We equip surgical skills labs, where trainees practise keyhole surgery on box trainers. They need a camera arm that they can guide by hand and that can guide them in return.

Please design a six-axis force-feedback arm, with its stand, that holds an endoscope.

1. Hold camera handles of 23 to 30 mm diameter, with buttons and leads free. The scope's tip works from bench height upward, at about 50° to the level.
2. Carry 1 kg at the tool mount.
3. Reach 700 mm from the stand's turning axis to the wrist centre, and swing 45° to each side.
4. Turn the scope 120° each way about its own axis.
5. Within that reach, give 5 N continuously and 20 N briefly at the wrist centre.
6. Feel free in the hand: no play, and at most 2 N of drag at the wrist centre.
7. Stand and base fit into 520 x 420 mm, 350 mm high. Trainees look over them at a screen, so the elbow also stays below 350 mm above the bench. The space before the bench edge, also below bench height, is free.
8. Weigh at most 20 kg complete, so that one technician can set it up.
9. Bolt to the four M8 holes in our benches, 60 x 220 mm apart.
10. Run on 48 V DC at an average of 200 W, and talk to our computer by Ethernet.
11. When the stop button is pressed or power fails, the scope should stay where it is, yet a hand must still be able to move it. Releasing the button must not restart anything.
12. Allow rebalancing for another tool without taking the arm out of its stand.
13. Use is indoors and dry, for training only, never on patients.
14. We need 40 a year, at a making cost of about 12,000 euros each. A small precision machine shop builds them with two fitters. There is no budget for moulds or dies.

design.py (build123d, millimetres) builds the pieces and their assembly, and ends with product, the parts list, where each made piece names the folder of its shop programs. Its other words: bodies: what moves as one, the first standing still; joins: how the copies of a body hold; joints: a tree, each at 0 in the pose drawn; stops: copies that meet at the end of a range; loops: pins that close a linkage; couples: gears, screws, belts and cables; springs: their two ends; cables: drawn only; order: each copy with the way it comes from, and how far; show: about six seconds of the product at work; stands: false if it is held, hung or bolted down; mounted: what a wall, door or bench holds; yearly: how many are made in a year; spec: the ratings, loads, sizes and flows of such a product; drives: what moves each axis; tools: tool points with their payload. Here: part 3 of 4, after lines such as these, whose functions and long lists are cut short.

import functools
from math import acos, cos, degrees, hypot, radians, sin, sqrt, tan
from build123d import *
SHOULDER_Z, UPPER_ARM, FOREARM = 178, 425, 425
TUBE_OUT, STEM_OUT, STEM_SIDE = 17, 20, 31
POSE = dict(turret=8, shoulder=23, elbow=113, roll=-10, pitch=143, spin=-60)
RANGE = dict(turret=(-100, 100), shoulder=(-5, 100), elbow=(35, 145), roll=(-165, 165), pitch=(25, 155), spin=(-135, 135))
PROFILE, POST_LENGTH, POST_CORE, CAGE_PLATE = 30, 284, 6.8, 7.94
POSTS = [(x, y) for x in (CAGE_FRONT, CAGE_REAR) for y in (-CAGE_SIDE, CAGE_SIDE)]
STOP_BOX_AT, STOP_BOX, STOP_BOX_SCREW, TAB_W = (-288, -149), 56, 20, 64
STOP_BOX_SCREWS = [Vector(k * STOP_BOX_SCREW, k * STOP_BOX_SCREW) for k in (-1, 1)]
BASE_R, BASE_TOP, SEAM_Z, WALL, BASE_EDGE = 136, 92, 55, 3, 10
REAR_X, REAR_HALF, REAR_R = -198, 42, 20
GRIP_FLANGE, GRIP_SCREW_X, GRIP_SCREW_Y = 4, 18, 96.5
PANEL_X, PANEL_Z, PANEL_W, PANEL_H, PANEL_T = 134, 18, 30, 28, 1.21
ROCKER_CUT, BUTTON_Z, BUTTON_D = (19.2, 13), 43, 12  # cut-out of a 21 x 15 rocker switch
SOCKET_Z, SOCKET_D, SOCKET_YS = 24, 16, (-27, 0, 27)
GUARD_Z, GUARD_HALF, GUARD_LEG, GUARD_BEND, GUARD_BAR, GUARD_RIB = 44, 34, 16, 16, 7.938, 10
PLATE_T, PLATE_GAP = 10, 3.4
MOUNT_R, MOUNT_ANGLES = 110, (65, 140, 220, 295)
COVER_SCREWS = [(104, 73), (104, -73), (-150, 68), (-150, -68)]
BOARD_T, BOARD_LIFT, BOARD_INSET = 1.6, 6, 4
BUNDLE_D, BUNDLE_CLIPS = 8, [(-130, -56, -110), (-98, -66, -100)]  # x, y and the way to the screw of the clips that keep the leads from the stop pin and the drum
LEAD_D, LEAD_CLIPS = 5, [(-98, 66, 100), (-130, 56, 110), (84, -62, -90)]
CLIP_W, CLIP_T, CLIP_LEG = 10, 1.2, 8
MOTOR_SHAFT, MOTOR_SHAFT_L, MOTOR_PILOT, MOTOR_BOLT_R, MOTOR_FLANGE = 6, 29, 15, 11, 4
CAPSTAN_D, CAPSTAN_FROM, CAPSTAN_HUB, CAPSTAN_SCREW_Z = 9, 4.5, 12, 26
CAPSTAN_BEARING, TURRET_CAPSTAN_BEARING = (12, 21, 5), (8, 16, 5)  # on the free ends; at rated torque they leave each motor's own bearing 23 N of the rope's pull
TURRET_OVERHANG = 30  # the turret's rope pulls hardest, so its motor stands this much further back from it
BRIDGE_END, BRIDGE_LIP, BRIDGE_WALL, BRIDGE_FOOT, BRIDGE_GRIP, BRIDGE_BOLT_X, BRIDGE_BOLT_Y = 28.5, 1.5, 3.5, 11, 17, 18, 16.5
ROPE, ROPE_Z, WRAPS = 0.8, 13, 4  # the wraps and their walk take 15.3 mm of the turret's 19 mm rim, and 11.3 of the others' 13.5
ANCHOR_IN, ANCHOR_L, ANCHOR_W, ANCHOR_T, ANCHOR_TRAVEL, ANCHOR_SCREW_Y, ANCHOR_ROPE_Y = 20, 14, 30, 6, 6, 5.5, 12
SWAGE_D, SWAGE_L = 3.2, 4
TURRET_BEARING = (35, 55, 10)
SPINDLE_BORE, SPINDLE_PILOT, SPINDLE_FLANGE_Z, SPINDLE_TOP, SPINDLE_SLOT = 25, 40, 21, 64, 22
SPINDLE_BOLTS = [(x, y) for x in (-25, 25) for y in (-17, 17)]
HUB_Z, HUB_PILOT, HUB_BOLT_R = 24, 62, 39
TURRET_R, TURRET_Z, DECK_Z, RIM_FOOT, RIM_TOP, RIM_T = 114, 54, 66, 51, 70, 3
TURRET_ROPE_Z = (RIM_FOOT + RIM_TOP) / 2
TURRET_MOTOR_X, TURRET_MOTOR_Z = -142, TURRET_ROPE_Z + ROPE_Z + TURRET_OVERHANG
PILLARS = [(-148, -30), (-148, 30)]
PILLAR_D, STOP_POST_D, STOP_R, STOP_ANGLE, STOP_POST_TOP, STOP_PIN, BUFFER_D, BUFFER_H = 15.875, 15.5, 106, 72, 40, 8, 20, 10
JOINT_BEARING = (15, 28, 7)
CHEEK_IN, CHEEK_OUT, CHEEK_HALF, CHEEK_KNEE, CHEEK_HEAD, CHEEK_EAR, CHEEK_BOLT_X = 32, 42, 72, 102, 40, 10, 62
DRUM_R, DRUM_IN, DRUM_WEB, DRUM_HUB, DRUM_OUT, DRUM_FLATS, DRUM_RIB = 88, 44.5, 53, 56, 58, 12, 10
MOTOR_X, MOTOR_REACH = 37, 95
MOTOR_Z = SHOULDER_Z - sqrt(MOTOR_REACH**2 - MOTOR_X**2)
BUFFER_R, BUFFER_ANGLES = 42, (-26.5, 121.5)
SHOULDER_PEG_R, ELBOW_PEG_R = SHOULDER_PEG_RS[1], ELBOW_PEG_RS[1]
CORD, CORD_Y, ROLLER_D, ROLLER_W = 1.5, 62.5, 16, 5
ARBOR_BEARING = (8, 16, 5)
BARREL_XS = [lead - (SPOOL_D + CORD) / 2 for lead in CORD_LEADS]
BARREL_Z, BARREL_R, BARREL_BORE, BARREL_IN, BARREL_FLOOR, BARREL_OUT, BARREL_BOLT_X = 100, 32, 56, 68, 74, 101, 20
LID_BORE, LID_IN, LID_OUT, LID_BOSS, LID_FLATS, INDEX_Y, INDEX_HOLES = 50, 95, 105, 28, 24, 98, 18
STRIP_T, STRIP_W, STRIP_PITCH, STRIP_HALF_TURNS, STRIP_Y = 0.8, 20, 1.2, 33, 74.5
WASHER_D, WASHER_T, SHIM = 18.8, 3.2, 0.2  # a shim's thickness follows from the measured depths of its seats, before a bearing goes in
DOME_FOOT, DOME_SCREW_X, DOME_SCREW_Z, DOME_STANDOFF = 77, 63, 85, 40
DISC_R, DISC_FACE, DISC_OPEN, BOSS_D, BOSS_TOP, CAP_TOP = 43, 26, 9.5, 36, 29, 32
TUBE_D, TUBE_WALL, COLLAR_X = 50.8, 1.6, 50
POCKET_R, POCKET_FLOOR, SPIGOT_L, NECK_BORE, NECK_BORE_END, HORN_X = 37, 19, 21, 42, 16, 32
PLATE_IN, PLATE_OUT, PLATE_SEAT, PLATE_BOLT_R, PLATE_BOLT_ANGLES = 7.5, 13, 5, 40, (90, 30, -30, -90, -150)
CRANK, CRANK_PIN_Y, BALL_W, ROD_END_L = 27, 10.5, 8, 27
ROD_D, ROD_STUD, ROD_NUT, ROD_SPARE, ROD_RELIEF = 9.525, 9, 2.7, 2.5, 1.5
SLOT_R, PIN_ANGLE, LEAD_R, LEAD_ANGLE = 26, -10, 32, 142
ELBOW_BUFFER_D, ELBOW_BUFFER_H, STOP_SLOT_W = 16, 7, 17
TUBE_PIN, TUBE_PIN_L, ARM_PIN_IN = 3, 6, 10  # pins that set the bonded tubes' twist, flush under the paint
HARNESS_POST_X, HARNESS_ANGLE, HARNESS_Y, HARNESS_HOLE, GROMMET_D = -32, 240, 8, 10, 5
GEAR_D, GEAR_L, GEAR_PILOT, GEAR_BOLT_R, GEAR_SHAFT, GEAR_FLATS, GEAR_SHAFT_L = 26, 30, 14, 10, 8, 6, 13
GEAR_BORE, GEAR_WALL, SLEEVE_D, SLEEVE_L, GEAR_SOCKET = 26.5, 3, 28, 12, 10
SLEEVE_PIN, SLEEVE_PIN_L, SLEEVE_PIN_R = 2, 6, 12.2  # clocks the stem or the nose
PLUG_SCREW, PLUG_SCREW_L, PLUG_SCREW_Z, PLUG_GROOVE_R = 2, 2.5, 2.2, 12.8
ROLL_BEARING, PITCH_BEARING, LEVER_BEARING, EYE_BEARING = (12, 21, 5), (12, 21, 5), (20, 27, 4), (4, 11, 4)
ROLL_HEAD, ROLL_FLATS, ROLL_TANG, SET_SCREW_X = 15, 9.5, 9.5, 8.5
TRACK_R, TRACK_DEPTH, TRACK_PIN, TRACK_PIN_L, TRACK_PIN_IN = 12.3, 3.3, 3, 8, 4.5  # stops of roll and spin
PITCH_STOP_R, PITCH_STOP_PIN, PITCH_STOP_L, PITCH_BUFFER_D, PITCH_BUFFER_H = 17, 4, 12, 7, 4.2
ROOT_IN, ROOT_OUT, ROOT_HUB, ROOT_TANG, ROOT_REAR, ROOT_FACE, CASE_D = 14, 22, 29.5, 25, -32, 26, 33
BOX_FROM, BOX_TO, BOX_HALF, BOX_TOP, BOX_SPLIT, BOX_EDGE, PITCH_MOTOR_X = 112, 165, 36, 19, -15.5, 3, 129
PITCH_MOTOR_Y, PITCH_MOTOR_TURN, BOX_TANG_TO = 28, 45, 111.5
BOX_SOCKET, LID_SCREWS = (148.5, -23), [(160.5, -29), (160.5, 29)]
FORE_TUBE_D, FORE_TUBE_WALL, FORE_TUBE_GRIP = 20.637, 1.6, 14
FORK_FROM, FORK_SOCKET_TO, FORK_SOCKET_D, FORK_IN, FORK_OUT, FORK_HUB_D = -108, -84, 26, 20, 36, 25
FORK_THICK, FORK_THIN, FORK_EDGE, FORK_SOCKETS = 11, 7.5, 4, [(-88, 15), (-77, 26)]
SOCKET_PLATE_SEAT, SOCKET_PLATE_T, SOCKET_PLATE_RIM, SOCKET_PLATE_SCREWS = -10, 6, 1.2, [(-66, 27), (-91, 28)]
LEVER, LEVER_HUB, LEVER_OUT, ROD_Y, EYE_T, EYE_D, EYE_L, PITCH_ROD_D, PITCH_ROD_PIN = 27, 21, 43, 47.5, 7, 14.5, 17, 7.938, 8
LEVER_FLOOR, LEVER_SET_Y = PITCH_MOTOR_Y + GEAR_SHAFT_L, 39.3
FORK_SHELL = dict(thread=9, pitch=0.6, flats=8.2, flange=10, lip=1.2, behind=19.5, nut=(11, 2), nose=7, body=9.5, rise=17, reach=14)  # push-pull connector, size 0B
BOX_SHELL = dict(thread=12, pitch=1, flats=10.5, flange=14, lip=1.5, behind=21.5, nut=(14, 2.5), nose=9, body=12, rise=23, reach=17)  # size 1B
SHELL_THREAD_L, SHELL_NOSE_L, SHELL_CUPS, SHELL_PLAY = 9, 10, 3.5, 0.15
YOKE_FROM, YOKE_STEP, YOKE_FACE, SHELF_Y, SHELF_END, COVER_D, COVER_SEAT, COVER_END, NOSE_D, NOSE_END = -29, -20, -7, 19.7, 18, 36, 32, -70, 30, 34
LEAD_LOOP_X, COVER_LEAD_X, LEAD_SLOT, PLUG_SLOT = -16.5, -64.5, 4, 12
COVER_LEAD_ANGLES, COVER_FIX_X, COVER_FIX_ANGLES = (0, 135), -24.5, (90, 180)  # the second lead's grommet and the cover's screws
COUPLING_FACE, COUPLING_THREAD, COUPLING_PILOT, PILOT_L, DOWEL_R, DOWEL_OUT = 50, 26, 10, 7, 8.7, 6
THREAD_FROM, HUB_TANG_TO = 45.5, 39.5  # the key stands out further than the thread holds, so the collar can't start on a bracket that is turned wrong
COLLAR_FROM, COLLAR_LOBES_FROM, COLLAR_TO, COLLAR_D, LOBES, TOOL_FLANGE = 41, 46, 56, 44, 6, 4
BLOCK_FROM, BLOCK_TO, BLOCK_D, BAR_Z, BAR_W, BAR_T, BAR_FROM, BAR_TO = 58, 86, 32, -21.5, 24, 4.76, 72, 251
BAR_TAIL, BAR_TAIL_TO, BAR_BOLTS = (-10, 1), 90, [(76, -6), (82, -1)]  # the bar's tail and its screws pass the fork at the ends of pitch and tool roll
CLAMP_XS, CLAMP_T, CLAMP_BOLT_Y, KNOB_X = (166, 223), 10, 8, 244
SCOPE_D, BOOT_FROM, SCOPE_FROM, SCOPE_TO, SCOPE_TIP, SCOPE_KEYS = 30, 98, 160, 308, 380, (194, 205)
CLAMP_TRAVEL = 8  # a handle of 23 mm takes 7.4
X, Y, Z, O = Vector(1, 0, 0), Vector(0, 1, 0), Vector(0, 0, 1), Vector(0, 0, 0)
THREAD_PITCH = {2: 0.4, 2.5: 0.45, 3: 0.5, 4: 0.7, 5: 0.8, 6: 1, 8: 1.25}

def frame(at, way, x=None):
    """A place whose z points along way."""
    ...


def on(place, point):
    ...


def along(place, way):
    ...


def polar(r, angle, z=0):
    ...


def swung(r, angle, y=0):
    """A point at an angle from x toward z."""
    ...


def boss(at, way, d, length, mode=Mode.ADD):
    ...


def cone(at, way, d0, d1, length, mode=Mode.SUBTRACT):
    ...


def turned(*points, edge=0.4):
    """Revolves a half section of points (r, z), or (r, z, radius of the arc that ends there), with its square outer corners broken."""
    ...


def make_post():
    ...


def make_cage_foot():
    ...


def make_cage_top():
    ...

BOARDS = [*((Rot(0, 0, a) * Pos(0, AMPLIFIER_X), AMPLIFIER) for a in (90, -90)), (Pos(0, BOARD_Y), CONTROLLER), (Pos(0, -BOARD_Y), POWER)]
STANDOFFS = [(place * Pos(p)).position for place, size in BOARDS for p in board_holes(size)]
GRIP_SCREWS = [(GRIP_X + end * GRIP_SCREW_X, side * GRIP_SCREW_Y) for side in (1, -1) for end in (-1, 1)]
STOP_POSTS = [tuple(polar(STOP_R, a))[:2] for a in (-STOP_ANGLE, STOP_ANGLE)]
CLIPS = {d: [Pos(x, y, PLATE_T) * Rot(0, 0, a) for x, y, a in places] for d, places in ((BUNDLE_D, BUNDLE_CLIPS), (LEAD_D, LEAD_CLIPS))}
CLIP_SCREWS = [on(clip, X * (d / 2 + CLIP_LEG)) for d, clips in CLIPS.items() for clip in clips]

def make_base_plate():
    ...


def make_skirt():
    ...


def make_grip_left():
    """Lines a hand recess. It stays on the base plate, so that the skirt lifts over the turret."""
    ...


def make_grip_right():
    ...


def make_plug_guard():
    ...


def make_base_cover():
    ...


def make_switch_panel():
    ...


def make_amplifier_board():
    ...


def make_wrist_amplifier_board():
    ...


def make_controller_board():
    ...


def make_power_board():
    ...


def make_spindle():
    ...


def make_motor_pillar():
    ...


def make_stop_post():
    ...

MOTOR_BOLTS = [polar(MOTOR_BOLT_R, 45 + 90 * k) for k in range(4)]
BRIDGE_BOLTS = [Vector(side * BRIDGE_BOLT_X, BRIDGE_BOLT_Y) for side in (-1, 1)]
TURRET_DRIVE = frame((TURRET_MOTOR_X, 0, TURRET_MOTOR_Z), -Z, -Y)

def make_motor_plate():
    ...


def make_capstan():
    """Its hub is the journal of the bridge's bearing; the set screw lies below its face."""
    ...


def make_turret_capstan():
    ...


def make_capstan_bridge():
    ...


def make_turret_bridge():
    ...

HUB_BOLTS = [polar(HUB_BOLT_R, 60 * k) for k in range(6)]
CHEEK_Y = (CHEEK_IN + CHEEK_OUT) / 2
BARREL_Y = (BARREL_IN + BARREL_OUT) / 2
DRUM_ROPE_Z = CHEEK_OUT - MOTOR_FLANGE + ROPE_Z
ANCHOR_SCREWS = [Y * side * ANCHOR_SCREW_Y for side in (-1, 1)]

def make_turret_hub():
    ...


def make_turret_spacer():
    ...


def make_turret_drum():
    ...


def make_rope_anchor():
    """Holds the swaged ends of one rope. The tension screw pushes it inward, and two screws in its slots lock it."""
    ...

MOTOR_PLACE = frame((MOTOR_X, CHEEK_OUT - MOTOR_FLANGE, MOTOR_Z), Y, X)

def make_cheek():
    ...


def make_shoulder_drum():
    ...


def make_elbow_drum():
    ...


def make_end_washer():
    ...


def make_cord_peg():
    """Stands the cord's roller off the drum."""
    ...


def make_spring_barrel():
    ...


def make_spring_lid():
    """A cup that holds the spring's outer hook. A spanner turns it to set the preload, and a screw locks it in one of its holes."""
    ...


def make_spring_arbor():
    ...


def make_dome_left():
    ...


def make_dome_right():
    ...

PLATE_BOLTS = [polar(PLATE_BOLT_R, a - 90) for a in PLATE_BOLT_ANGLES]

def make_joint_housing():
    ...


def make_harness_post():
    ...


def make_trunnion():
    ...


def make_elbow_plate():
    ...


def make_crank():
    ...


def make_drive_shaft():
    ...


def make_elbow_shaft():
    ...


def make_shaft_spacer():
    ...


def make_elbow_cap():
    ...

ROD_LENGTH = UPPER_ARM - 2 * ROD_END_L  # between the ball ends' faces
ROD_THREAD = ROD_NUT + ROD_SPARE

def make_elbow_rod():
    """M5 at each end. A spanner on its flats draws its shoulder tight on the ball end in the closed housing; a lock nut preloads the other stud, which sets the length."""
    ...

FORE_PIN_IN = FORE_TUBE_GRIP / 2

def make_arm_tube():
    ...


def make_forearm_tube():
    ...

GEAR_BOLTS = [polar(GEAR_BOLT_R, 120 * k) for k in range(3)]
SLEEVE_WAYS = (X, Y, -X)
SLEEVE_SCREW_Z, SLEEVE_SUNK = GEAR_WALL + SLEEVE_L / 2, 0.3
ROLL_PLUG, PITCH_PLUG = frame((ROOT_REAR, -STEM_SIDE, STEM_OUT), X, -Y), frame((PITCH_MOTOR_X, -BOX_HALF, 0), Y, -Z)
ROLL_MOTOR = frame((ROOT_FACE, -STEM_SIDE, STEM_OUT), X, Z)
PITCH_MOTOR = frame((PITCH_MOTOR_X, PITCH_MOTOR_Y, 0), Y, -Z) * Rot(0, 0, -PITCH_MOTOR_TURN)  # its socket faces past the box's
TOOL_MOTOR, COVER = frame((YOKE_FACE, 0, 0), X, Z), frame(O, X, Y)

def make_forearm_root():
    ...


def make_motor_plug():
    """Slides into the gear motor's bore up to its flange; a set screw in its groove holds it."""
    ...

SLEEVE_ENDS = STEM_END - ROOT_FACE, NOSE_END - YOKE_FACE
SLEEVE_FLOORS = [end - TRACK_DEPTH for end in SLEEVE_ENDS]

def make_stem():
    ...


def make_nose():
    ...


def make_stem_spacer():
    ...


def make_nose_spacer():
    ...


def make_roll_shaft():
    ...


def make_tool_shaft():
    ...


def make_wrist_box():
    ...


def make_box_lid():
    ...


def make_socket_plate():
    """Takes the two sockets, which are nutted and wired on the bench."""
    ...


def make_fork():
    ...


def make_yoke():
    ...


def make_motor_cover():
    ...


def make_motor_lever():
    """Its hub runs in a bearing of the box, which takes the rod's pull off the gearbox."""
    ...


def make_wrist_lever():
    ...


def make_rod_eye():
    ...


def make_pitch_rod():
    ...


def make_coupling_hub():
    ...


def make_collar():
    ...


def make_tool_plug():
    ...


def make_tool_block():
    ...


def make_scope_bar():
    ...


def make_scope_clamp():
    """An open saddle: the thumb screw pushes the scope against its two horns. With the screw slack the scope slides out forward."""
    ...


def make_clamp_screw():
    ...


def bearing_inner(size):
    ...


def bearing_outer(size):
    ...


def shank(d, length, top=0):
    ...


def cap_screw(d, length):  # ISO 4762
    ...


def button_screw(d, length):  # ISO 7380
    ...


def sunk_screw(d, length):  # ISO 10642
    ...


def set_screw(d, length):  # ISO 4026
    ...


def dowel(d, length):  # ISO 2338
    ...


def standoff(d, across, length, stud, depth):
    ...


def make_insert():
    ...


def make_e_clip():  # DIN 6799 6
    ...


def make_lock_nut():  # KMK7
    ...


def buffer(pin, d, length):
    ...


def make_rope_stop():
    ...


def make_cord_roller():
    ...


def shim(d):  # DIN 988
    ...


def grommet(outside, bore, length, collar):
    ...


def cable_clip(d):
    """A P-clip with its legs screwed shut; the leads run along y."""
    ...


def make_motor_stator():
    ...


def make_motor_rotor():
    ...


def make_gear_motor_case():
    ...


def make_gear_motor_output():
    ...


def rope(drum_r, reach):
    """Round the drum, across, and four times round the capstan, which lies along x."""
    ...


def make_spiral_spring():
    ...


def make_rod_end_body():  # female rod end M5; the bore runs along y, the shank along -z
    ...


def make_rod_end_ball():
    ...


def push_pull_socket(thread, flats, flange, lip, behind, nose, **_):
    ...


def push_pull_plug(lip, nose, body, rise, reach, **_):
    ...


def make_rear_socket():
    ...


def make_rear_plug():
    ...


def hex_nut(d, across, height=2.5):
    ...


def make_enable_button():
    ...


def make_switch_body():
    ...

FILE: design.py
def make_switch_rocker():
    with BuildPart() as part:
        with BuildSketch(Plane.XZ):
            Polygon((-7.5, -3), (7.5, -3), (7.5, 5), (0, 2.8), (-7.5, 2.4), align=None)
        extrude(amount=5, both=True)
    return part.part


def make_stop_box():
    with BuildPart() as part:
        with BuildSketch():
            RectangleRounded(STOP_BOX, STOP_BOX, 7)
        extrude(amount=30)
        fillet(part.edges().group_by(Axis.Z)[-1], 3)
        boss(Z * 30, -Z, 16, 8, Mode.SUBTRACT)
        for p in STOP_BOX_SCREWS:
            boss(p, Z, 4, 10, Mode.SUBTRACT)
    return part.part


def make_stop_button():
    with BuildPart() as part:
        turned((0, 22), (8, 22), (8, 37), (15, 39), (15, 46), (0, 50, -30), edge=0)
    return part.part


def make_ball_knob():
    with BuildPart() as part:
        turned((0, 16.5), (5, 0, 9), *shank(4, 4.5), edge=0)
    return part.part

def make_scope_body():
    r = SCOPE_D / 2
    with BuildPart() as part:
        turned((0, SCOPE_FROM), (r, SCOPE_FROM), (r, 250), (r - 2, 272), (r - 2, 292), (5, SCOPE_TO, -30), (0, SCOPE_TO))
        for x in SCOPE_KEYS:  # its two buttons
            cone((r - 1, 0, x), X, 9, 6, 3, Mode.ADD)
    return part.part


def make_scope_boot():
    with BuildPart() as part:
        turned((0, BOOT_FROM), (4, BOOT_FROM), (8, 140), (13, SCOPE_FROM - 4), (13, SCOPE_FROM), (0, SCOPE_FROM))
    return part.part


def make_scope_shaft():
    with BuildPart() as part:
        boss(Z * SCOPE_TO, Z, 3.5, SCOPE_TIP - SCOPE_TO)
    return part.part


BENCH_Z = SHOULDER_Z + UPPER_ARM * sin(radians(POSE["shoulder"])) + DISC_R - CAGE_PLATE - POST_LENGTH  # the cage overhangs its bench, and the elbow hangs below it
CAGE = Pos(0, 0, BENCH_Z)
BASE = CAGE * Pos(0, 0, CAGE_PLATE + POST_LENGTH) * Rot(180, 0, 0)
STOP_STATION = CAGE * Pos(*STOP_BOX_AT, CAGE_PLATE)
TURRET = BASE * Rot(0, 0, POSE["turret"])
SIDES = [TURRET, TURRET * Rot(0, 0, 180)]
UPPER = TURRET * Pos(0, 0, SHOULDER_Z) * Rot(0, -POSE["shoulder"], 0)
DRIVE = UPPER * Rot(0, POSE["elbow"], 0)
ELBOW = UPPER * Pos(UPPER_ARM, 0, 0)
FORE = ELBOW * Rot(0, POSE["elbow"], 0)
ROLL = FORE * Pos(0, -STEM_SIDE, STEM_OUT) * Rot(POSE["roll"], 0, 0)
WRIST = ROLL * Pos(FOREARM, 0, 0)
PITCH = WRIST * Rot(0, -POSE["pitch"], 0)
TOOL = PITCH * Rot(POSE["spin"], 0, 0)
LEVER_AT = ROLL * Pos(PITCH_MOTOR_X, 0, 0) * Rot(0, -POSE["pitch"], 0)
AHEAD, LEFT, RIGHT = frame(O, X, Z), frame(O, Y, Z), frame(O, -Y, Z)  # turn a round piece's axis along a link, or across it

HOUSINGS = [UPPER * Rot(0, 0, 180), ELBOW]
CRANKS = [DRIVE * Rot(180, 0, 0), FORE]
DRUMS = [UPPER * LEFT, DRIVE * RIGHT]
CORD_PEGS = [place * Pos(0, y, 0) for place, y in zip(DRUMS, (SHOULDER_PEG_R, -ELBOW_PEG_R))]
CHEEK_STOPS = [side * frame(swung(BUFFER_R, a, CHEEK_OUT) + Z * SHOULDER_Z, Y) for side in SIDES for a in BUFFER_ANGLES]
BARRELS = [side * Pos(x, 0, BARREL_Z) * LEFT for side, x in zip(SIDES, BARREL_XS)]
BRIDGES = [BASE * TURRET_DRIVE, *(side * MOTOR_PLACE for side in SIDES)]
MOTORS = [BRIDGES[0] * Rot(0, 0, 90), *BRIDGES[1:]]  # the turret motor's socket faces the side of the tower
RIMS = [(TURRET * Pos(0, 0, TURRET_ROPE_Z), TURRET_R), *((place * Pos(0, 0, DRUM_ROPE_Z), DRUM_R) for place in DRUMS)]
ANCHORS = [rim * Pos(radius - ANCHOR_IN, 0, -ANCHOR_T / 2) for rim, radius in RIMS]
ROPE_STOPS = [anchor * frame((SWAGE_L + 1 - ANCHOR_L / 2, side * ANCHOR_ROPE_Y, ANCHOR_T / 2), -X) for anchor in ANCHORS for side in (-1, 1)]
ELBOW_ROD = UPPER * Pos(swung(CRANK, 180 - POSE["elbow"]))
ROD_ENDS = [ELBOW_ROD * Rot(0, -90, 0), ELBOW_ROD * Pos(UPPER_ARM, 0, 0) * Rot(0, 90, 0)]
GEAR_CASES = [FORE * ROLL_MOTOR, ROLL * PITCH_MOTOR, PITCH * TOOL_MOTOR]
GEAR_SHAFTS = [ROLL * Pos(ROOT_FACE, 0, 0) * AHEAD, LEVER_AT * Pos(0, PITCH_MOTOR_Y, 0) * LEFT, TOOL * TOOL_MOTOR]
SLEEVES, MOTOR_PLUGS = GEAR_CASES[::2], [FORE * ROLL_PLUG, ROLL * PITCH_PLUG]
PITCH_STOP = WRIST * frame((-PITCH_STOP_R, FORK_IN + 1 - PITCH_BUFFER_H, 0), Y)
PITCH_ROD = ROLL * Pos(swung(-LEVER, POSE["pitch"], ROD_Y) + X * PITCH_MOTOR_X)
EYES = [PITCH_ROD, PITCH_ROD * Pos(FOREARM - PITCH_MOTOR_X, 0, 0) * Rot(0, 180, 0)]
BOX_CONNECTOR = ROLL * frame((*BOX_SOCKET, -BOX_TOP), -Z, -X)
WRIST_SOCKETS = [WRIST * frame((*p, SOCKET_PLATE_SEAT - SOCKET_PLATE_T), -Z, X) for p in FORK_SOCKETS]
COVER_LEADS = [PITCH * COVER * frame(polar(COVER_D / 2, a, COVER_LEAD_X), polar(1, a)) for a in COVER_LEAD_ANGLES]
TUBE_PINS = [*(housing * Pos(-COLLAR_X - ARM_PIN_IN, 0, TUBE_OUT + TUBE_D / 2 - TUBE_PIN_L) for housing in HOUSINGS),
             *(ROLL * frame((x, 0, TUBE_PIN_L - FORK_SOCKET_D / 2), -Z) for x in (BOX_TO - FORE_PIN_IN, FOREARM + FORK_FROM + FORE_PIN_IN))]
REAR_SOCKETS = [BASE * frame((REAR_X, y, SOCKET_Z), -X, Z) for y in SOCKET_YS]
PANEL, BUTTON = BASE * frame((PANEL_X, 0, PANEL_Z), X, Y), BASE * frame((BASE_R - 1, 0, BUTTON_Z), X, Y)
GUARD = BASE * Pos(REAR_X, 0, GUARD_Z) * Rot(0, 0, 180)
BAR, SCOPE = TOOL * Pos(0, 0, BAR_Z - BAR_T), TOOL * AHEAD
BOARD_Z = PLATE_T + BOARD_LIFT

BEARINGS = {
    "Turret": (TURRET_BEARING, [BASE * Pos(0, 0, z) for z in (HUB_Z, TURRET_Z - TURRET_BEARING[2])]),
    "Turret capstan": (TURRET_CAPSTAN_BEARING, [BRIDGES[0] * Pos(0, 0, TURRET_OVERHANG + BRIDGE_END - TURRET_CAPSTAN_BEARING[2])]),
    "Capstan": (CAPSTAN_BEARING, [place * Pos(0, 0, BRIDGE_END - CAPSTAN_BEARING[2]) for place in BRIDGES[1:]]),
    "Joint": (JOINT_BEARING, [side * Pos(0, CHEEK_OUT - JOINT_BEARING[2], SHOULDER_Z) * LEFT for side in SIDES]
              + [housing * place for housing in HOUSINGS for place in (LEFT * Pos(0, 0, POCKET_FLOOR), RIGHT * Pos(0, 0, PLATE_SEAT))]),
    "Arbor": (ARBOR_BEARING, [barrel * Pos(0, 0, z) for barrel in BARRELS for z in (BARREL_IN, LID_OUT - ARBOR_BEARING[2])]),
    "Roll": (ROLL_BEARING, [place * Pos(0, 0, z) for place, floor in zip(SLEEVES, SLEEVE_FLOORS) for z in (ROLL_HEAD, floor - ROLL_BEARING[2])]),
    "Pitch": (PITCH_BEARING, [WRIST * LEFT * Pos(0, 0, y) for y in (FORK_IN, FORK_OUT - PITCH_BEARING[2])]),
    "Lever": (LEVER_BEARING, [ROLL * Pos(PITCH_MOTOR_X, BOX_HALF - LEVER_BEARING[2], 0) * LEFT]),
    "Eye": (EYE_BEARING, [eye * LEFT * Pos(0, 0, -1.5) for eye in EYES]),
}

SCREWS = {  # name: head, thread, length, places; all in turret, arm and wrist are set with medium thread locker
    "Foot screw": (sunk_screw, 8, 20, [CAGE * frame((x, y, 0), -Z) for x, y in POSTS]),
    "Stop box screw": (sunk_screw, 4, 16, [STOP_STATION * frame(p - Z * CAGE_PLATE, -Z) for p in STOP_BOX_SCREWS]),
    "Cage screw": (button_screw, 8, 20, [CAGE * Pos(x, y, POST_LENGTH + 2 * CAGE_PLATE) for x, y in POSTS]),
    "Mounting screw": (button_screw, 8, 16, [BASE * frame(polar(MOUNT_R, a, -CAGE_PLATE), -Z) for a in MOUNT_ANGLES]),
    "Board screw": (button_screw, 3, 5, [BASE * Pos(p + Z * (BOARD_Z + BOARD_T)) for p in STANDOFFS]),
    "Clip screw": (button_screw, 4, 10, [BASE * Pos(p + Z * 2 * CLIP_T) for p in CLIP_SCREWS]),
    "Post screw": (sunk_screw, 6, 20, [BASE * frame((x, y, 0), -Z) for x, y in PILLARS + STOP_POSTS]),
    "Pillar screw": (button_screw, 6, 16, [BASE * Pos(x, y, TURRET_MOTOR_Z + MOTOR_FLANGE) for x, y in PILLARS]),
    "Spindle screw": (sunk_screw, 5, 20, [BASE * frame((x, y, 0), -Z) for x, y in SPINDLE_BOLTS]),
    "Cover screw": (cap_screw, 4, 60, [BASE * frame((x, y, 4.5), -Z) for x, y in COVER_SCREWS]),
    "Grip screw": (button_screw, 3, 8, [BASE * Pos(x, y, PLATE_T + GRIP_FLANGE) for x, y in GRIP_SCREWS]),
    "Guard screw": (button_screw, 4, 16, [GUARD * frame((-GUARD_RIB, side * GUARD_HALF, 0), -X) for side in (-1, 1)]),
    "Motor screw": (button_screw, 3, 8, [motor * Pos(p + Z * MOTOR_FLANGE) for motor in MOTORS for p in MOTOR_BOLTS]),
    "Capstan screw": (set_screw, 3, 3, [motor * frame((MOTOR_SHAFT / 2 + 2.5, 0, CAPSTAN_SCREW_Z), X) for motor in MOTORS]),
    "Turret bridge screw": (cap_screw, 4, 16, [BRIDGES[0] * frame(p - Z * MOTOR_FLANGE, -Z) for p in BRIDGE_BOLTS]),
    "Bridge screw": (cap_screw, 4, 25, [place * Pos(p + Z * (MOTOR_FLANGE + BRIDGE_GRIP)) for place in BRIDGES[1:] for p in BRIDGE_BOLTS]),
    "Hub screw": (cap_screw, 4, 12, [TURRET * Pos(p + Z * (DECK_Z - 7)) for p in HUB_BOLTS]),
    "Cheek screw": (cap_screw, 5, 16, [side * frame((end * CHEEK_BOLT_X, CHEEK_Y, TURRET_Z + 6), -Z) for side in SIDES for end in (-1, 1)]),
    "Barrel screw": (cap_screw, 4, 12, [side * frame((x + end * BARREL_BOLT_X, BARREL_Y, TURRET_Z + 7), -Z) for side, x in zip(SIDES, BARREL_XS) for end in (-1, 1)]),
    "Spring lid screw": (cap_screw, 3, 8, [barrel * frame((BARREL_R, 0, INDEX_Y), X) for barrel in BARRELS]),
    "Anchor screw": (button_screw, 3, 10, [anchor * Pos(p + Z * ANCHOR_T) for anchor in ANCHORS for p in ANCHOR_SCREWS]),
    "Tension screw": (set_screw, 4, 12, [anchor * frame((ANCHOR_L / 2 + 12, 0, ANCHOR_T / 2), X) for anchor in ANCHORS]),
    "Cord peg screw": (button_screw, 5, 12, [peg * Pos(0, 0, CORD_Y + ROLLER_W / 2) for peg in CORD_PEGS]),
    "Dome screw": (cap_screw, 4, 10, [side * frame((end * DOME_SCREW_X, CHEEK_OUT + DOME_STANDOFF + 3, DOME_SCREW_Z), Y) for side in SIDES for end in (-1, 1)]),
    "Shaft screw": (sunk_screw, 4, 12, [*(place * Pos(0, 0, DRUM_HUB + WASHER_T) for place in DRUMS), FORE * LEFT * Pos(0, 0, CAP_TOP),
                                        FORE * RIGHT * Pos(0, 0, ROOT_HUB), ROLL * AHEAD * Pos(0, 0, BOX_FROM + GEAR_WALL), SCOPE * Pos(0, 0, COUPLING_FACE - PILOT_L - 0.3)]),
    "Plate screw": (sunk_screw, 3, 10, [housing * RIGHT * Pos(p + Z * PLATE_OUT) for housing in HOUSINGS for p in PLATE_BOLTS]),
    "Harness screw": (sunk_screw, 3, 12, [housing * frame((HARNESS_POST_X, DISC_FACE, 0), Y) for housing in HOUSINGS]),
    "Crank screw": (button_screw, 5, 16, [crank * frame((-CRANK, -BALL_W / 2, 0), -Y) for crank in CRANKS]),
    "Gear motor screw": (sunk_screw, 2.5, 6, [case * Pos(p + Z * GEAR_WALL) for case in GEAR_CASES for p in GEAR_BOLTS]),
    "Roll set screw": (set_screw, 3, 3, [shaft * frame((GEAR_FLATS / 2 + 3, 0, SET_SCREW_X), X) for shaft in GEAR_SHAFTS[::2]]),
    "Sleeve screw": (sunk_screw, 2.5, 6, [place * frame(way * (CASE_D / 2 - SLEEVE_SUNK) + Z * SLEEVE_SCREW_Z, way) for place in SLEEVES for way in SLEEVE_WAYS]),
    "Box lid screw": (sunk_screw, 3, 8, [ROLL * frame((x, y, -BOX_TOP), -Z) for x, y in LID_SCREWS]),
    "Socket plate screw": (sunk_screw, 2.5, 12, [WRIST * frame((*p, SOCKET_PLATE_SEAT - SOCKET_PLATE_T), -Z) for p in SOCKET_PLATE_SCREWS]),
    "Motor cover screw": (sunk_screw, 2.5, 4, [PITCH * COVER * frame(polar(COVER_D / 2 - SLEEVE_SUNK, a, COVER_FIX_X), polar(1, a)) for a in COVER_FIX_ANGLES]),
    "Lever screw": (button_screw, 3, 8, [LEVER_AT * frame(Y * LEVER_OUT, Y)]),
    "Plug screw": (set_screw, PLUG_SCREW, PLUG_SCREW_L, [plug * frame((PLUG_GROOVE_R + PLUG_SCREW_L, 0, PLUG_SCREW_Z), X) for plug in MOTOR_PLUGS]),
    "Lever set screw": (set_screw, 4, 6, [LEVER_AT * Pos(0, LEVER_SET_Y, GEAR_FLATS / 2 + 6)]),
    "Yoke screw": (button_screw, 4, 10, [PITCH * frame(Y * LEVER_OUT, Y)]),
    "Eye screw": (button_screw, 4, 12, [eye * frame(Y * (EYE_BEARING[2] - 1.5), Y) for eye in EYES]),
    "Block screw": (cap_screw, 4, 12, [SCOPE * Pos(0, 0, BLOCK_TO - 14)]),
    "Bar screw": (cap_screw, 4, 12, [BAR * frame((x, y, 0), -Z) for x, y in BAR_BOLTS]),
    "Clamp foot screw": (sunk_screw, 2.5, 10, [BAR * frame((x, side * CLAMP_BOLT_Y, 0), -Z) for x in CLAMP_XS for side in (-1, 1)]),
}


def copies(piece, places):
    return [place * piece for place in places]


def screws(name):
    head, d, length, places = SCREWS[name]
    return copies(head(d, length), places)


def rings(name, ring):
    size, places = BEARINGS[name]
    return copies(ring(size), places)


if __name__ == "__main__":
    toward_motor = Vector(MOTOR_X, 0, MOTOR_Z - SHOULDER_Z)
    assembly = Compound(children=[
        CAGE * make_cage_foot(),  # Cage foot-1
        *copies(make_post(), [CAGE * Pos(x, y, CAGE_PLATE) for x, y in POSTS]),  # Post
        CAGE * Pos(0, 0, CAGE_PLATE + POST_LENGTH) * make_cage_top(),  # Cage top-1
        STOP_STATION * make_stop_box(),  # Stop box-1
        STOP_STATION * make_stop_button(),  # Stop button-1
        BASE * make_base_plate(),  # Base plate-1
        BASE * make_skirt(),  # Skirt-1
        BASE * make_grip_left(),  # Grip left-1
        BASE * make_grip_right(),  # Grip right-1
        GUARD * make_plug_guard(),  # Plug guard-1
        BASE * make_base_cover(),  # Base cover-1
        *copies(make_insert(), [BASE * frame((x, y, SEAM_Z), -Z) for x, y in COVER_SCREWS]),  # Cover insert
        PANEL * make_switch_panel(),  # Switch panel-1
        PANEL * Pos(0, 0, PANEL_T) * make_switch_body(),  # Switch body-1
        PANEL * Pos(0, 0, PANEL_T) * make_switch_rocker(),  # Switch rocker-1
        BUTTON * make_enable_button(),  # Enable button-1
        BUTTON * Pos(0, 0, PANEL_X - WALL - BASE_R - 1.5) * hex_nut(BUTTON_D, 14),  # Button nut-1
        *copies(make_rear_socket(), REAR_SOCKETS),  # Rear socket
        *copies(hex_nut(SOCKET_D, 19), [socket * Pos(0, 0, -WALL - 2.5) for socket in REAR_SOCKETS]),  # Socket nut
        *copies(make_rear_plug(), REAR_SOCKETS),  # Rear plug
        *copies(standoff(3, 5.5, BOARD_LIFT, 6, 4.5), [BASE * Pos(p + Z * PLATE_T) for p in STANDOFFS]),  # Board standoff
        BASE * Pos(0, 0, BOARD_Z) * BOARDS[0][0] * make_amplifier_board(),  # Amplifier board-1
        BASE * Pos(0, 0, BOARD_Z) * BOARDS[1][0] * make_wrist_amplifier_board(),  # Wrist amplifier board-1
        BASE * Pos(0, 0, BOARD_Z) * BOARDS[2][0] * make_controller_board(),  # Controller board-1
        BASE * Pos(0, 0, BOARD_Z) * BOARDS[3][0] * make_power_board(),  # Power board-1
        *copies(cable_clip(BUNDLE_D), [BASE * clip for clip in CLIPS[BUNDLE_D]]),  # Bundle clip
        *copies(cable_clip(LEAD_D), [BASE * clip for clip in CLIPS[LEAD_D]]),  # Lead clip
        BASE * make_spindle(),  # Spindle-1
        BASE * make_turret_spacer(),  # Turret spacer-1
        BASE * Pos(0, 0, TURRET_Z) * make_lock_nut(),  # Lock nut-1
        *copies(make_motor_pillar(), [BASE * Pos(x, y, PLATE_T) for x, y in PILLARS]),  # Motor pillar
        *copies(make_stop_post(), [BASE * Pos(x, y, PLATE_T) for x, y in STOP_POSTS]),  # Stop post
        *copies(buffer(STOP_PIN, BUFFER_D, BUFFER_H), [BASE * Pos(x, y, STOP_POST_TOP) for x, y in STOP_POSTS] + CHEEK_STOPS),  # Buffer
        BASE * make_motor_plate(),  # Motor plate-1
        *copies(make_motor_stator(), MOTORS),  # Motor stator
        *copies(make_motor_rotor(), MOTORS),  # Motor rotor
        MOTORS[0] * make_turret_capstan(),  # Turret capstan-1
        BRIDGES[0] * make_turret_bridge(),  # Turret bridge-1
        *copies(make_capstan(), MOTORS[1:]),  # Capstan
        *copies(make_capstan_bridge(), BRIDGES[1:]),  # Capstan bridge
        BASE * frame(Z * TURRET_ROPE_Z, Z, -X) * rope(TURRET_R, -TURRET_MOTOR_X),  # Turret rope-1
        *copies(rope(DRUM_R, MOTOR_REACH), [side * frame((0, DRUM_ROPE_Z, SHOULDER_Z), Y, toward_motor) for side in SIDES]),  # Shoulder rope
        *copies(make_rope_anchor(), ANCHORS),  # Rope anchor
        *copies(make_rope_stop(), ROPE_STOPS),  # Rope stop
        TURRET * make_turret_hub(),  # Turret hub-1
        TURRET * make_turret_drum(),  # Turret drum-1
        TURRET * Pos(-STOP_R, 0, DECK_Z - 22) * dowel(STOP_PIN, 22),  # Turret stop pin-1
        *copies(dowel(4, 12), [side * Pos(0, CHEEK_Y, DECK_Z - 6) for side in SIDES]),  # Dowel
        *copies(make_cheek(), SIDES),  # Cheek
        *copies(dowel(STOP_PIN, 20), [stop * Pos(0, 0, CHEEK_IN - CHEEK_OUT) for stop in CHEEK_STOPS]),  # Cheek stop pin
        DRUMS[0] * make_shoulder_drum(),  # Shoulder drum-1
        DRUMS[1] * make_elbow_drum(),  # Elbow drum-1
        *copies(make_end_washer(), [place * Pos(0, 0, DRUM_HUB) for place in DRUMS]),  # End washer
        *copies(make_cord_peg(), CORD_PEGS),  # Cord peg
        *copies(make_cord_roller(), [peg * Pos(0, 0, CORD_Y) for peg in CORD_PEGS]),  # Cord roller
        *copies(make_spring_barrel(), BARRELS),  # Spring barrel
        *copies(make_spring_lid(), BARRELS),  # Spring lid
        *copies(make_spring_arbor(), BARRELS),  # Spring arbor
        *copies(make_spiral_spring(), [barrel * Pos(0, 0, STRIP_Y) for barrel in BARRELS]),  # Spiral spring
        *copies(make_e_clip(), [barrel * Pos(0, 0, LID_OUT + 0.03) for barrel in BARRELS]),  # Arbor clip
        *copies(standoff(4, 7, DOME_STANDOFF, 8, 8), [side * frame((end * DOME_SCREW_X, CHEEK_OUT, DOME_SCREW_Z), Y, Z) for side in SIDES for end in (-1, 1)]),  # Dome standoff
        TURRET * make_dome_left(),  # Dome left-1
        TURRET * make_dome_right(),  # Dome right-1
        *copies(make_joint_housing(), HOUSINGS),  # Joint housing
        *copies(make_harness_post(), [housing * frame((HARNESS_POST_X, POCKET_FLOOR, 0), -Y) for housing in HOUSINGS]),  # Harness post
        HOUSINGS[0] * RIGHT * make_trunnion(),  # Trunnion-1
        HOUSINGS[1] * RIGHT * make_elbow_plate(),  # Elbow plate-1
        UPPER * Pos(COLLAR_X, 0, TUBE_OUT) * AHEAD * make_arm_tube(),  # Arm tube-1
        *copies(dowel(TUBE_PIN, TUBE_PIN_L), TUBE_PINS),  # Tube pin
        DRIVE * RIGHT * make_drive_shaft(),  # Drive shaft-1
        DRIVE * RIGHT * make_shaft_spacer(),  # Shaft spacer-1
        FORE * LEFT * make_elbow_shaft(),  # Elbow shaft-1
        FORE * LEFT * make_elbow_cap(),  # Elbow cap-1
        *copies(make_crank(), CRANKS),  # Crank
        *copies(shim(JOINT_BEARING[0]), [housing * RIGHT * Pos(0, 0, PLATE_SEAT - SHIM) for housing in HOUSINGS]),  # Joint shim
        PITCH * LEFT * Pos(0, 0, FORK_OUT) * shim(PITCH_BEARING[0]),  # Pitch shim-1
        *copies(dowel(5, 24), [crank * Pos(0, CRANK_PIN_Y, -12) for crank in CRANKS]),  # Crank pin
        *copies(make_rod_end_body(), ROD_ENDS),  # Rod end
        *copies(make_rod_end_ball(), ROD_ENDS),  # Rod end ball
        ELBOW_ROD * Pos(ROD_END_L, 0, 0) * AHEAD * make_elbow_rod(),  # Elbow rod-1
        ROD_ENDS[1] * Pos(0, 0, -ROD_END_L - ROD_NUT) * hex_nut(5, 8, ROD_NUT),  # Rod nut-1
        FORE * make_forearm_root(),  # Forearm root-1
        FORE * frame(swung(SLOT_R, PIN_ANGLE, -ROOT_OUT), Y) * dowel(STOP_PIN, 16),  # Elbow stop pin-1
        FORE * frame(swung(SLOT_R, PIN_ANGLE, -ROOT_IN), Y) * buffer(STOP_PIN, ELBOW_BUFFER_D, ELBOW_BUFFER_H),  # Elbow buffer-1
        *copies(make_gear_motor_case(), GEAR_CASES),  # Gear motor case
        *copies(make_gear_motor_output(), GEAR_SHAFTS),  # Gear motor output
        *copies(make_motor_plug(), MOTOR_PLUGS),  # Motor plug
        ELBOW * frame(swung(DISC_R, HARNESS_ANGLE, HARNESS_Y), swung(1, HARNESS_ANGLE)) * grommet(HARNESS_HOLE, 8, 6, 12),  # Harness grommet-1
        FORE * frame(swung(LEAD_R, LEAD_ANGLE, -ROOT_IN), -Y) * Pos(0, 0, 2.5) * grommet(GROMMET_D, 3.2, 9, GROMMET_D - 0.8),  # Lead sleeve-1
        *copies(grommet(GROMMET_D + 0.3, 3.6, 3, 7), COVER_LEADS),  # Lead grommet
        *copies(dowel(SLEEVE_PIN, SLEEVE_PIN_L), [place * Pos(0, -SLEEVE_PIN_R, 0) for place in SLEEVES]),  # Sleeve pin
        SLEEVES[0] * make_stem(),  # Stem-1
        GEAR_SHAFTS[0] * make_roll_shaft(),  # Roll shaft-1
        GEAR_SHAFTS[0] * make_stem_spacer(),  # Stem spacer-1
        ROLL * make_wrist_box(),  # Wrist box-1
        *copies(dowel(TRACK_PIN, TRACK_PIN_L), [shaft * Pos(TRACK_R, 0, end + 0.5 + TRACK_PIN_IN - TRACK_PIN_L) for shaft, end in zip(GEAR_SHAFTS[::2], SLEEVE_ENDS)]),  # Roll stop pin
        ROLL * make_box_lid(),  # Box lid-1
        ROLL * Pos(BOX_TO - FORE_TUBE_GRIP, 0, 0) * AHEAD * make_forearm_tube(),  # Forearm tube-1
        WRIST * make_fork(),  # Fork-1
        PITCH_STOP * dowel(PITCH_STOP_PIN, PITCH_STOP_L),  # Pitch stop pin-1
        PITCH_STOP * buffer(PITCH_STOP_PIN, PITCH_BUFFER_D, PITCH_BUFFER_H),  # Pitch buffer-1
        BOX_CONNECTOR * push_pull_socket(**BOX_SHELL),  # Box socket-1
        BOX_CONNECTOR * Pos(0, 0, -BOX_TOP - BOX_SPLIT - BOX_SHELL["nut"][1]) * hex_nut(BOX_SHELL["thread"], *BOX_SHELL["nut"]),  # Box socket nut-1
        BOX_CONNECTOR * push_pull_plug(**BOX_SHELL),  # Box plug-1
        WRIST * make_socket_plate(),  # Socket plate-1

        *copies(push_pull_socket(**FORK_SHELL), WRIST_SOCKETS),  # Wrist socket
        *copies(hex_nut(FORK_SHELL["thread"], *FORK_SHELL["nut"]), [socket * Pos(0, 0, -SOCKET_PLATE_T - FORK_SHELL["nut"][1]) for socket in WRIST_SOCKETS]),  # Wrist socket nut
        *copies(push_pull_plug(**FORK_SHELL), WRIST_SOCKETS),  # Wrist plug
        LEVER_AT * make_motor_lever(),  # Motor lever-1
        PITCH * make_wrist_lever(),  # Wrist lever-1
        *copies(make_rod_eye(), EYES),  # Rod eye
        PITCH_ROD * Pos(EYE_L, 0, 0) * AHEAD * make_pitch_rod(),  # Pitch rod-1
        PITCH * make_yoke(),  # Yoke-1
        PITCH * COVER * make_motor_cover(),  # Motor cover-1
        SLEEVES[1] * make_nose(),  # Nose-1
        GEAR_SHAFTS[2] * make_tool_shaft(),  # Tool shaft-1
        GEAR_SHAFTS[2] * make_nose_spacer(),  # Nose spacer-1
        SCOPE * make_coupling_hub(),  # Coupling hub-1
        SCOPE * Pos(DOWEL_R, 0, COUPLING_FACE - DOWEL_OUT) * dowel(3, DOWEL_OUT + TOOL_FLANGE),  # Coupling dowel-1
        SCOPE * make_collar(),  # Collar-1
        SCOPE * make_tool_plug(),  # Tool plug-1
        SCOPE * make_tool_block(),  # Tool block-1
        BAR * make_scope_bar(),  # Scope bar-1
        BAR * frame(X * KNOB_X, -Z) * make_ball_knob(),  # Ball knob-1
        *copies(make_scope_clamp(), [SCOPE * Pos(0, 0, x) for x in CLAMP_XS]),  # Scope clamp
        *copies(make_clamp_screw(), [TOOL * frame(X * x, -Z) for x in CLAMP_XS]),  # Clamp screw
        SCOPE * make_scope_body(),  # Endoscope body-1
        SCOPE * make_scope_boot(),  # Endoscope boot-1
        SCOPE * make_scope_shaft(),  # Endoscope shaft-1
        *rings("Turret", bearing_inner),  # Turret bearing inner
        *rings("Turret", bearing_outer),  # Turret bearing outer
        *rings("Turret capstan", bearing_inner),  # Turret capstan bearing inner
        *rings("Turret capstan", bearing_outer),  # Turret capstan bearing outer
        *rings("Capstan", bearing_inner),  # Capstan bearing inner
        *rings("Capstan", bearing_outer),  # Capstan bearing outer
        *rings("Joint", bearing_inner),  # Joint bearing inner
        *rings("Joint", bearing_outer),  # Joint bearing outer
        *rings("Arbor", bearing_inner),  # Arbor bearing inner
        *rings("Arbor", bearing_outer),  # Arbor bearing outer
        *rings("Roll", bearing_inner),  # Roll bearing inner
        *rings("Roll", bearing_outer),  # Roll bearing outer
        *rings("Pitch", bearing_inner),  # Pitch bearing inner
        *rings("Pitch", bearing_outer),  # Pitch bearing outer
        *rings("Lever", bearing_inner),  # Lever bearing inner
        *rings("Lever", bearing_outer),  # Lever bearing outer
        *rings("Eye", bearing_inner),  # Eye bearing inner
        *rings("Eye", bearing_outer),  # Eye bearing outer
        *screws("Foot screw"),  # Foot screw
        *screws("Stop box screw"),  # Stop box screw
        *screws("Cage screw"),  # Cage screw
        *screws("Mounting screw"),  # Mounting screw
        *screws("Board screw"),  # Board screw
        *screws("Clip screw"),  # Clip screw
        *screws("Post screw"),  # Post screw
        *screws("Pillar screw"),  # Pillar screw
        *screws("Spindle screw"),  # Spindle screw
        *screws("Cover screw"),  # Cover screw
        *screws("Grip screw"),  # Grip screw
        *screws("Guard screw"),  # Guard screw
        *screws("Motor screw"),  # Motor screw
        *screws("Capstan screw"),  # Capstan screw
        *screws("Turret bridge screw"),  # Turret bridge screw
        *screws("Bridge screw"),  # Bridge screw
        *screws("Hub screw"),  # Hub screw
        *screws("Cheek screw"),  # Cheek screw
        *screws("Barrel screw"),  # Barrel screw
        *screws("Spring lid screw"),  # Spring lid screw
        *screws("Anchor screw"),  # Anchor screw
        *screws("Tension screw"),  # Tension screw
        *screws("Cord peg screw"),  # Cord peg screw
        *screws("Dome screw"),  # Dome screw
        *screws("Shaft screw"),  # Shaft screw
        *screws("Plate screw"),  # Plate screw
        *screws("Harness screw"),  # Harness screw
        *screws("Crank screw"),  # Crank screw
        *screws("Gear motor screw"),  # Gear motor screw
        *screws("Roll set screw"),  # Roll set screw
        *screws("Sleeve screw"),  # Sleeve screw
        *screws("Box lid screw"),  # Box lid screw
        *screws("Socket plate screw"),  # Socket plate screw
        *screws("Motor cover screw"),  # Motor cover screw
        *screws("Lever screw"),  # Lever screw
        *screws("Plug screw"),  # Plug screw
        *screws("Lever set screw"),  # Lever set screw
        *screws("Yoke screw"),  # Yoke screw
        *screws("Eye screw"),  # Eye screw
        *screws("Block screw"),  # Block screw
        *screws("Bar screw"),  # Bar screw
        *screws("Clamp foot screw"),  # Clamp foot screw
    ])


# ---- The product
def named(name, *numbers):
    return [f"{name}-{n}" for n in numbers or (1,)]


def bearing(name, *numbers):
    return named(f"{name} bearing inner", *numbers) + named(f"{name} bearing outer", *numbers)


def spot(place, point=O):
    return [round(v, 3) for v in on(place, point)]


def heading(place, way):
    return [round(v, 6) for v in along(place, Vector(way).normalized())]


def thread(d, start, end, male=False, pitch=None):
    return {"male": male, "d": d, "pitch": pitch or THREAD_PITCH[d], "from": list(Vector(start)), "to": list(Vector(end))}


def made(names, material, finish, **more):
    return {name: {"folder": name.lower().replace(" ", "_"), "material": material, "finish": finish, **more} for name in names.split(", ")}


def unit(names, bought, finish, material, *grams, **more):
    return {name: {"bought": bought, "finish": finish, "material": material, "grams": g, **more} for name, g in zip(names.split(", "), grams)}


def put(names, place, way, travel):
    return {"put": [names] if isinstance(names, str) else names, "from": heading(place, way), "travel": travel}


def screwed(name, *numbers):
    """Screws that are driven the same way."""
    _, _, length, places = SCREWS[name]
    numbers = numbers or range(1, len(places) + 1)
    return put(named(name, *numbers), places[numbers[0] - 1], Z, length + 10)


def group(name, first, *steps):
    return {"group": name, "steps": [{"put": [first] if isinstance(first, str) else first}, *steps]}


def hinge(name, on_body, moves, place, axis, **more):
    joint = {"name": name, "type": "hinge", "on": on_body, "moves": moves, "at": spot(place), "axis": heading(place, axis), **more}
    return {**joint, "range": [a - POSE[name] for a in RANGE[name]]} if name in RANGE else joint


def drive(joint, by, ratio, rated, peak, speed):
    return {"joint": joint, "by": by, "rated": round(ratio * rated, 1), "peak": round(ratio * peak, 1), "speed": speed, "brake": False}


AL, HARD_AL, STAINLESS, SHAFT_STEEL = "aluminium 6061-T6", "aluminium 7075-T6", "stainless steel 303", "alloy steel 42CrMo4"
BLACK = "#141416 paint"
STANDARDS = {cap_screw: "ISO4762", button_screw: "ISO7380", sunk_screw: "ISO10642", set_screw: "ISO4026"}
BEARING_NAMES = {"Turret": "ball bearing 6907-2Z, 35 x 55 x 10", "Turret capstan": "BEARING 688", "Capstan": "BEARING 6801", "Joint": "BEARING 6902", "Arbor": "BEARING 688", "Roll": "BEARING 6801", "Pitch": "BEARING 6801",
                 "Lever": "ball bearing 6704-2Z, 20 x 27 x 4", "Eye": "ball bearing 694-2Z, 4 x 11 x 4"}
MOTOR_NAME = "coreless DC motor 40 mm, 48 V 150 W, 0.19 N m, with long shaft and optical encoder of 8000 counts"
GEAR_NAME = "flat brushless motor 22 x 19, 36 V, 0.03 N m, with planetary gearbox 26 x 30, 44:1, and quadrature encoder 16 x 6"
SWITCH_NAME = "lit rocker switch 21 x 15, cut-out 19.2 x 13, 1-pole, 48 V DC 1 A"
TURRET_RATIO, SHOULDER_RATIO = ((2 * r + ROPE) / (CAPSTAN_D + ROPE) for r in (TURRET_R, DRUM_R))

pieces = {
    **made("Cage foot, Cage top, Scope bar", AL, "aluminium"),
    **made("Post", "aluminium 6063-T6", "aluminium"),
    **made("Skirt, Base cover, Grip left, Grip right", "resin", BLACK),
    **made("Dome left, Dome right", "resin", "#8d8c8c paint"),
    **made("Switch panel", "stainless steel 304", "#3a3a3c paint"),
    **made("Plug guard", "stainless steel 304", BLACK),
    **made("Amplifier board, Wrist amplifier board, Controller board, Power board", "FR4", "green plastic"),
    **made("Base plate, Motor plate, Motor pillar, Stop post, Turret hub, Turret drum, Cheek, Shoulder drum, Elbow drum, Spring barrel, Spring lid, Harness post, Capstan bridge, Turret bridge", AL, "aluminium"),
    **made("Turret spacer, Shaft spacer, Stem spacer, Nose spacer", HARD_AL, "aluminium"),
    **made("Joint housing, Elbow plate, Elbow cap, Forearm root, Motor plug, Stem, Wrist box, Box lid, Fork, Socket plate, Motor cover, Nose, Tool block", AL, "aluminium"),
    **made("Trunnion, Crank, Rope anchor, Yoke, Motor lever, Wrist lever, Rod eye", HARD_AL, "aluminium"),
    **made("Capstan, Turret capstan, Cord peg, End washer, Spring arbor, Tool plug", STAINLESS, "stainless steel"),
    **made("Drive shaft, Elbow shaft, Roll shaft, Tool shaft", SHAFT_STEEL, "blackened steel"),
    **made("Arm tube, Forearm tube, Pitch rod", AL, BLACK),
    **made("Spindle", STAINLESS, "stainless steel", threads=[thread(35, Z * (TURRET_Z + 2.5), Z * SPINDLE_TOP, True, 1.5)]),
    **made("Elbow rod", SHAFT_STEEL, "blackened steel", threads=[thread(5, -Z * ROD_STUD, -Z * ROD_RELIEF, True), thread(5, Z * (ROD_LENGTH - ROD_THREAD), Z * (ROD_LENGTH + ROD_STUD), True)]),
    **made("Coupling hub", AL, "aluminium", threads=[thread(COUPLING_THREAD, Z * (THREAD_FROM - 1), Z * COUPLING_FACE, True, 1)]),
    **made("Collar", AL, BLACK, threads=[thread(COUPLING_THREAD, Z * THREAD_FROM, Z * (COUPLING_FACE + 2), False, 1)]),
    **made("Scope clamp", AL, BLACK, threads=[thread(6, X * BAR_Z, X * (BAR_Z + 6))]),
    **made("Clamp screw", AL, BLACK, threads=[thread(6, Z * SCOPE_D / 2, Z * (BAR_T - BAR_Z + CLAMP_TRAVEL - 2), True)]),
    **{name: {"bought": f"{STANDARDS[head]} M{d}x{length}"} for name, (head, d, length, _) in SCREWS.items()},
    **{f"{name} bearing {ring}": {"bought": bought} for name, bought in BEARING_NAMES.items() for ring in ("inner", "outer")},
    **unit("Turret bearing inner, Turret bearing outer", BEARING_NAMES["Turret"], "steel", "bearing steel 100Cr6", 28, 46),
    **unit("Lever bearing inner, Lever bearing outer", BEARING_NAMES["Lever"], "steel", "bearing steel 100Cr6", 2.3, 3.6),
    **unit("Eye bearing inner, Eye bearing outer", BEARING_NAMES["Eye"], "steel", "bearing steel 100Cr6", 0.5, 1.2),
    **{f"{name} shim": {"bought": f"shim ring {d} x {d + 6} x {SHIM}, steel, DIN 988", "finish": "steel", "material": "steel", "grams": g} for name, d, g in (("Joint", 15, 0.26), ("Pitch", 12, 0.22))},
    **{name: {"bought": bought} for name, bought in {"Arbor clip": "DIN6799 6", "Turret stop pin": "ISO2338 8x22", "Cheek stop pin": "ISO2338 8x20", "Elbow stop pin": "ISO2338 8x16",
                                                    "Dowel": "ISO2338 4x12", "Crank pin": "ISO2338 5x24", "Coupling dowel": "ISO2338 3x10", "Tube pin": "ISO2338 3x6", "Roll stop pin": "ISO2338 3x8",
                                                    "Pitch stop pin": "ISO2338 4x12", "Sleeve pin": "ISO2338 2x6", "Rod nut": "ISO4035 M5"}.items()},
    **unit("Cover insert", "glue-in brass insert M4 x 8", "brass", "brass", 0.5, threads=[thread(4, O, -Z * 8)]),
    **unit("Bundle clip", f"nylon P-clip {BUNDLE_D} mm, 10 wide, M4, black", "black plastic", "PA6", 0.75),
    **unit("Lead clip", f"nylon P-clip {LEAD_D} mm, 10 wide, M4, black", "black plastic", "PA6", 0.6),
    **unit("Harness grommet", "push-in rubber grommet for a 10 mm hole", "black rubber", "rubber", 0.3),
    **unit("Lead grommet", "push-in rubber grommet for a 5 mm hole", "black rubber", "rubber", 0.07),
    **unit("Lead sleeve", "rubber lead sleeve 5 x 10", "black rubber", "rubber", 0.13),
    **unit("Motor stator", MOTOR_NAME, "#202022 paint", "steel", 475, threads=[thread(3, p, p - Z * 6) for p in MOTOR_BOLTS]),
    **unit("Motor rotor", MOTOR_NAME, "steel", "steel", 20),
    **unit("Gear motor case", GEAR_NAME, "steel", "steel", 115, threads=[thread(2.5, p, p - Z * 5) for p in GEAR_BOLTS]),
    **unit("Gear motor output", GEAR_NAME, "steel", "steel", 11, threads=[thread(3, Z * GEAR_SHAFT_L, Z * (GEAR_SHAFT_L - 8))]),
    **unit("Turret rope", "stainless wire rope 0.8 mm, 7 x 49, 0.93 m", "steel", "stainless steel", 3),
    **unit("Shoulder rope", "stainless wire rope 0.8 mm, 7 x 49, 0.72 m", "steel", "stainless steel", 2),
    **unit("Rope stop", "swaged stop sleeve 3.2 x 4 for 0.8 mm rope", "stainless steel", "stainless steel", 0.24),
    **unit("Cord roller", "U-groove ball bearing 5 x 18 x 5, 0.6 kN", "steel", "bearing steel 100Cr6", 6.5),
    **unit("Spiral spring", "spiral power spring, strip 20 x 0.8 x 1450, 0.76 N m a turn", "blackened steel", "spring steel", 185, flexible=True),
    **unit("Rod end", "female rod end M5, right-hand, bore 5, 5.3 kN", "steel", "steel", 12.2, threads=[thread(5, -Z * ROD_END_L, Z * (11 - ROD_END_L))]),
    **unit("Rod end ball", "female rod end M5, right-hand, bore 5, 5.3 kN", "steel", "steel", 3.8),
    **unit("Lock nut", "shaft lock nut KMK7, M35 x 1.5, with locking insert", "steel", "steel", 65, threads=[thread(35, O, Z * 9, False, 1.5)]),
    **unit("Buffer", "rubber stop sleeve 8 x 20 x 10, 90 Shore A", "black rubber", "rubber", 3.2),
    **unit("Elbow buffer", "rubber stop sleeve 8 x 16 x 7, 90 Shore A", "black rubber", "rubber", 1.3),
    **unit("Pitch buffer", "rubber stop sleeve 4 x 7 x 4.2, 90 Shore A", "black rubber", "rubber", 0.13),
    **unit("Board standoff", "hexagon standoff M3 x 6, male and female", "brass", "brass", 1.2, threads=[thread(3, O, -Z * 6, True), thread(3, Z * BOARD_LIFT, Z * 1.5)]),
    **unit("Dome standoff", "hexagon standoff M4 x 40, male and female", "aluminium", "aluminium", 4.5, threads=[thread(4, O, -Z * 8, True), thread(4, Z * DOME_STANDOFF, Z * (DOME_STANDOFF - 8))]),
    **unit("Switch body", SWITCH_NAME, "black plastic", "PA6", 3.2),
    **unit("Switch rocker", SWITCH_NAME, "#18d060 plastic", "PC", 1.1),
    **unit("Enable button", "momentary push button 12 mm, metal, 48 V 2 A", "stainless steel", "stainless steel", 8, threads=[thread(BUTTON_D, O, -Z * 12, True, 0.75)]),
    **unit("Button nut", "panel nut M12 x 0.75", "steel", "brass", 1.5, threads=[thread(BUTTON_D, O, Z * 2.5, False, 0.75)]),
    **unit("Rear socket", "keyed circular panel socket M16, 60 V, 2 poles of 16 A and 6 of 2 A", "steel", "brass", 14, threads=[thread(SOCKET_D, O, -Z * 12, True, 1)]),
    **unit("Socket nut", "panel nut M16 x 1", "steel", "brass", 2.5, threads=[thread(SOCKET_D, O, Z * 2.5, False, 1)]),
    **unit("Rear plug", "keyed circular cable plug, 60 V, 2 poles of 16 A and 6 of 2 A", "black plastic", "PA6", 18),
    **unit("Box socket", "keyed push-pull socket, size 1B, M12 x 1, 14 poles, 3 A", "chrome", "brass", 8, threads=[thread(BOX_SHELL["thread"], O, -Z * SHELL_THREAD_L, True, BOX_SHELL["pitch"])]),
    **unit("Box socket nut", "panel nut M12 x 1, 14 across flats", "steel", "brass", 1.2, threads=[thread(BOX_SHELL["thread"], O, Z * BOX_SHELL["nut"][1], False, BOX_SHELL["pitch"])]),
    **unit("Box plug", "keyed push-pull elbow plug, size 1B, 14 poles, 3 A", "chrome", "brass", 22),
    **unit("Wrist socket", "keyed push-pull socket, size 0B, M9 x 0.6, 7 poles, 2.5 A", "chrome", "brass", 4, threads=[thread(FORK_SHELL["thread"], O, -Z * SHELL_THREAD_L, True, FORK_SHELL["pitch"])]),
    **unit("Wrist socket nut", "panel nut M9 x 0.6, 11 across flats", "steel", "brass", 0.7, threads=[thread(FORK_SHELL["thread"], O, Z * FORK_SHELL["nut"][1], False, FORK_SHELL["pitch"])]),
    **unit("Wrist plug", "keyed push-pull elbow plug, size 0B, 7 poles, 2.5 A", "chrome", "brass", 12),
    **unit("Stop box", "compact emergency stop box 56 x 56, one opening contact, 48 V 2 A", "#e6b41e plastic", "PC", 110, threads=[thread(4, p, p + Z * 10) for p in STOP_BOX_SCREWS]),
    **unit("Stop button", "compact emergency stop box 56 x 56, one opening contact, 48 V 2 A", "#d0281e plastic", "PC", 15),
    **unit("Ball knob", "ball knob 18 with M4 stud", "black plastic", "bakelite", 5, threads=[thread(4, O, -Z * 4.5, True)]),
    **unit("Endoscope body", "video endoscope", "#8f7c6a plastic", "ABS", 170),
    **unit("Endoscope boot", "video endoscope", "black plastic", "TPU", 20),
    **unit("Endoscope shaft", "video endoscope", "stainless steel", "stainless steel", 6),
}


def anchor(k):
    return [*named("Rope anchor", k), *named("Tension screw", k), *named("Anchor screw", 2 * k - 1, 2 * k), *named("Rope stop", 2 * k - 1, 2 * k)]


bodies = {
    "frame": named("Base plate"),
    "turret motor": ["Motor rotor-1", "Turret capstan-1", "Capstan screw-1", "Turret capstan bearing inner-1"],
    "turret": [*named("Turret hub"), *named("Turret drum"), *named("Turret bearing outer", 1, 2), *named("Hub screw", *range(1, 7)), *named("Turret stop pin"), *named("Dowel", 1, 2),
               *(copy for name in ("Cheek", "Spring barrel", "Spring lid", "Spring lid screw", "Spiral spring", "Shoulder rope", "Joint bearing outer", "Capstan bridge", "Capstan bearing outer") for copy in named(name, 1, 2)),
               *(copy for name in ("Cheek screw", "Bridge screw", "Barrel screw", "Arbor bearing outer", "Cheek stop pin", "Dome standoff", "Dome screw") for copy in named(name, 1, 2, 3, 4)),
               *anchor(1), *named("Buffer", 3, 4, 5, 6), *named("Motor stator", 2, 3), *named("Motor screw", *range(5, 13)), "Dome left-1", "Dome right-1"],
    **{f"{name} motor": [f"Motor rotor-{k}", f"Capstan-{k - 1}", f"Capstan screw-{k}", f"Capstan bearing inner-{k - 1}"] for k, name in ((2, "shoulder"), (3, "elbow"))},
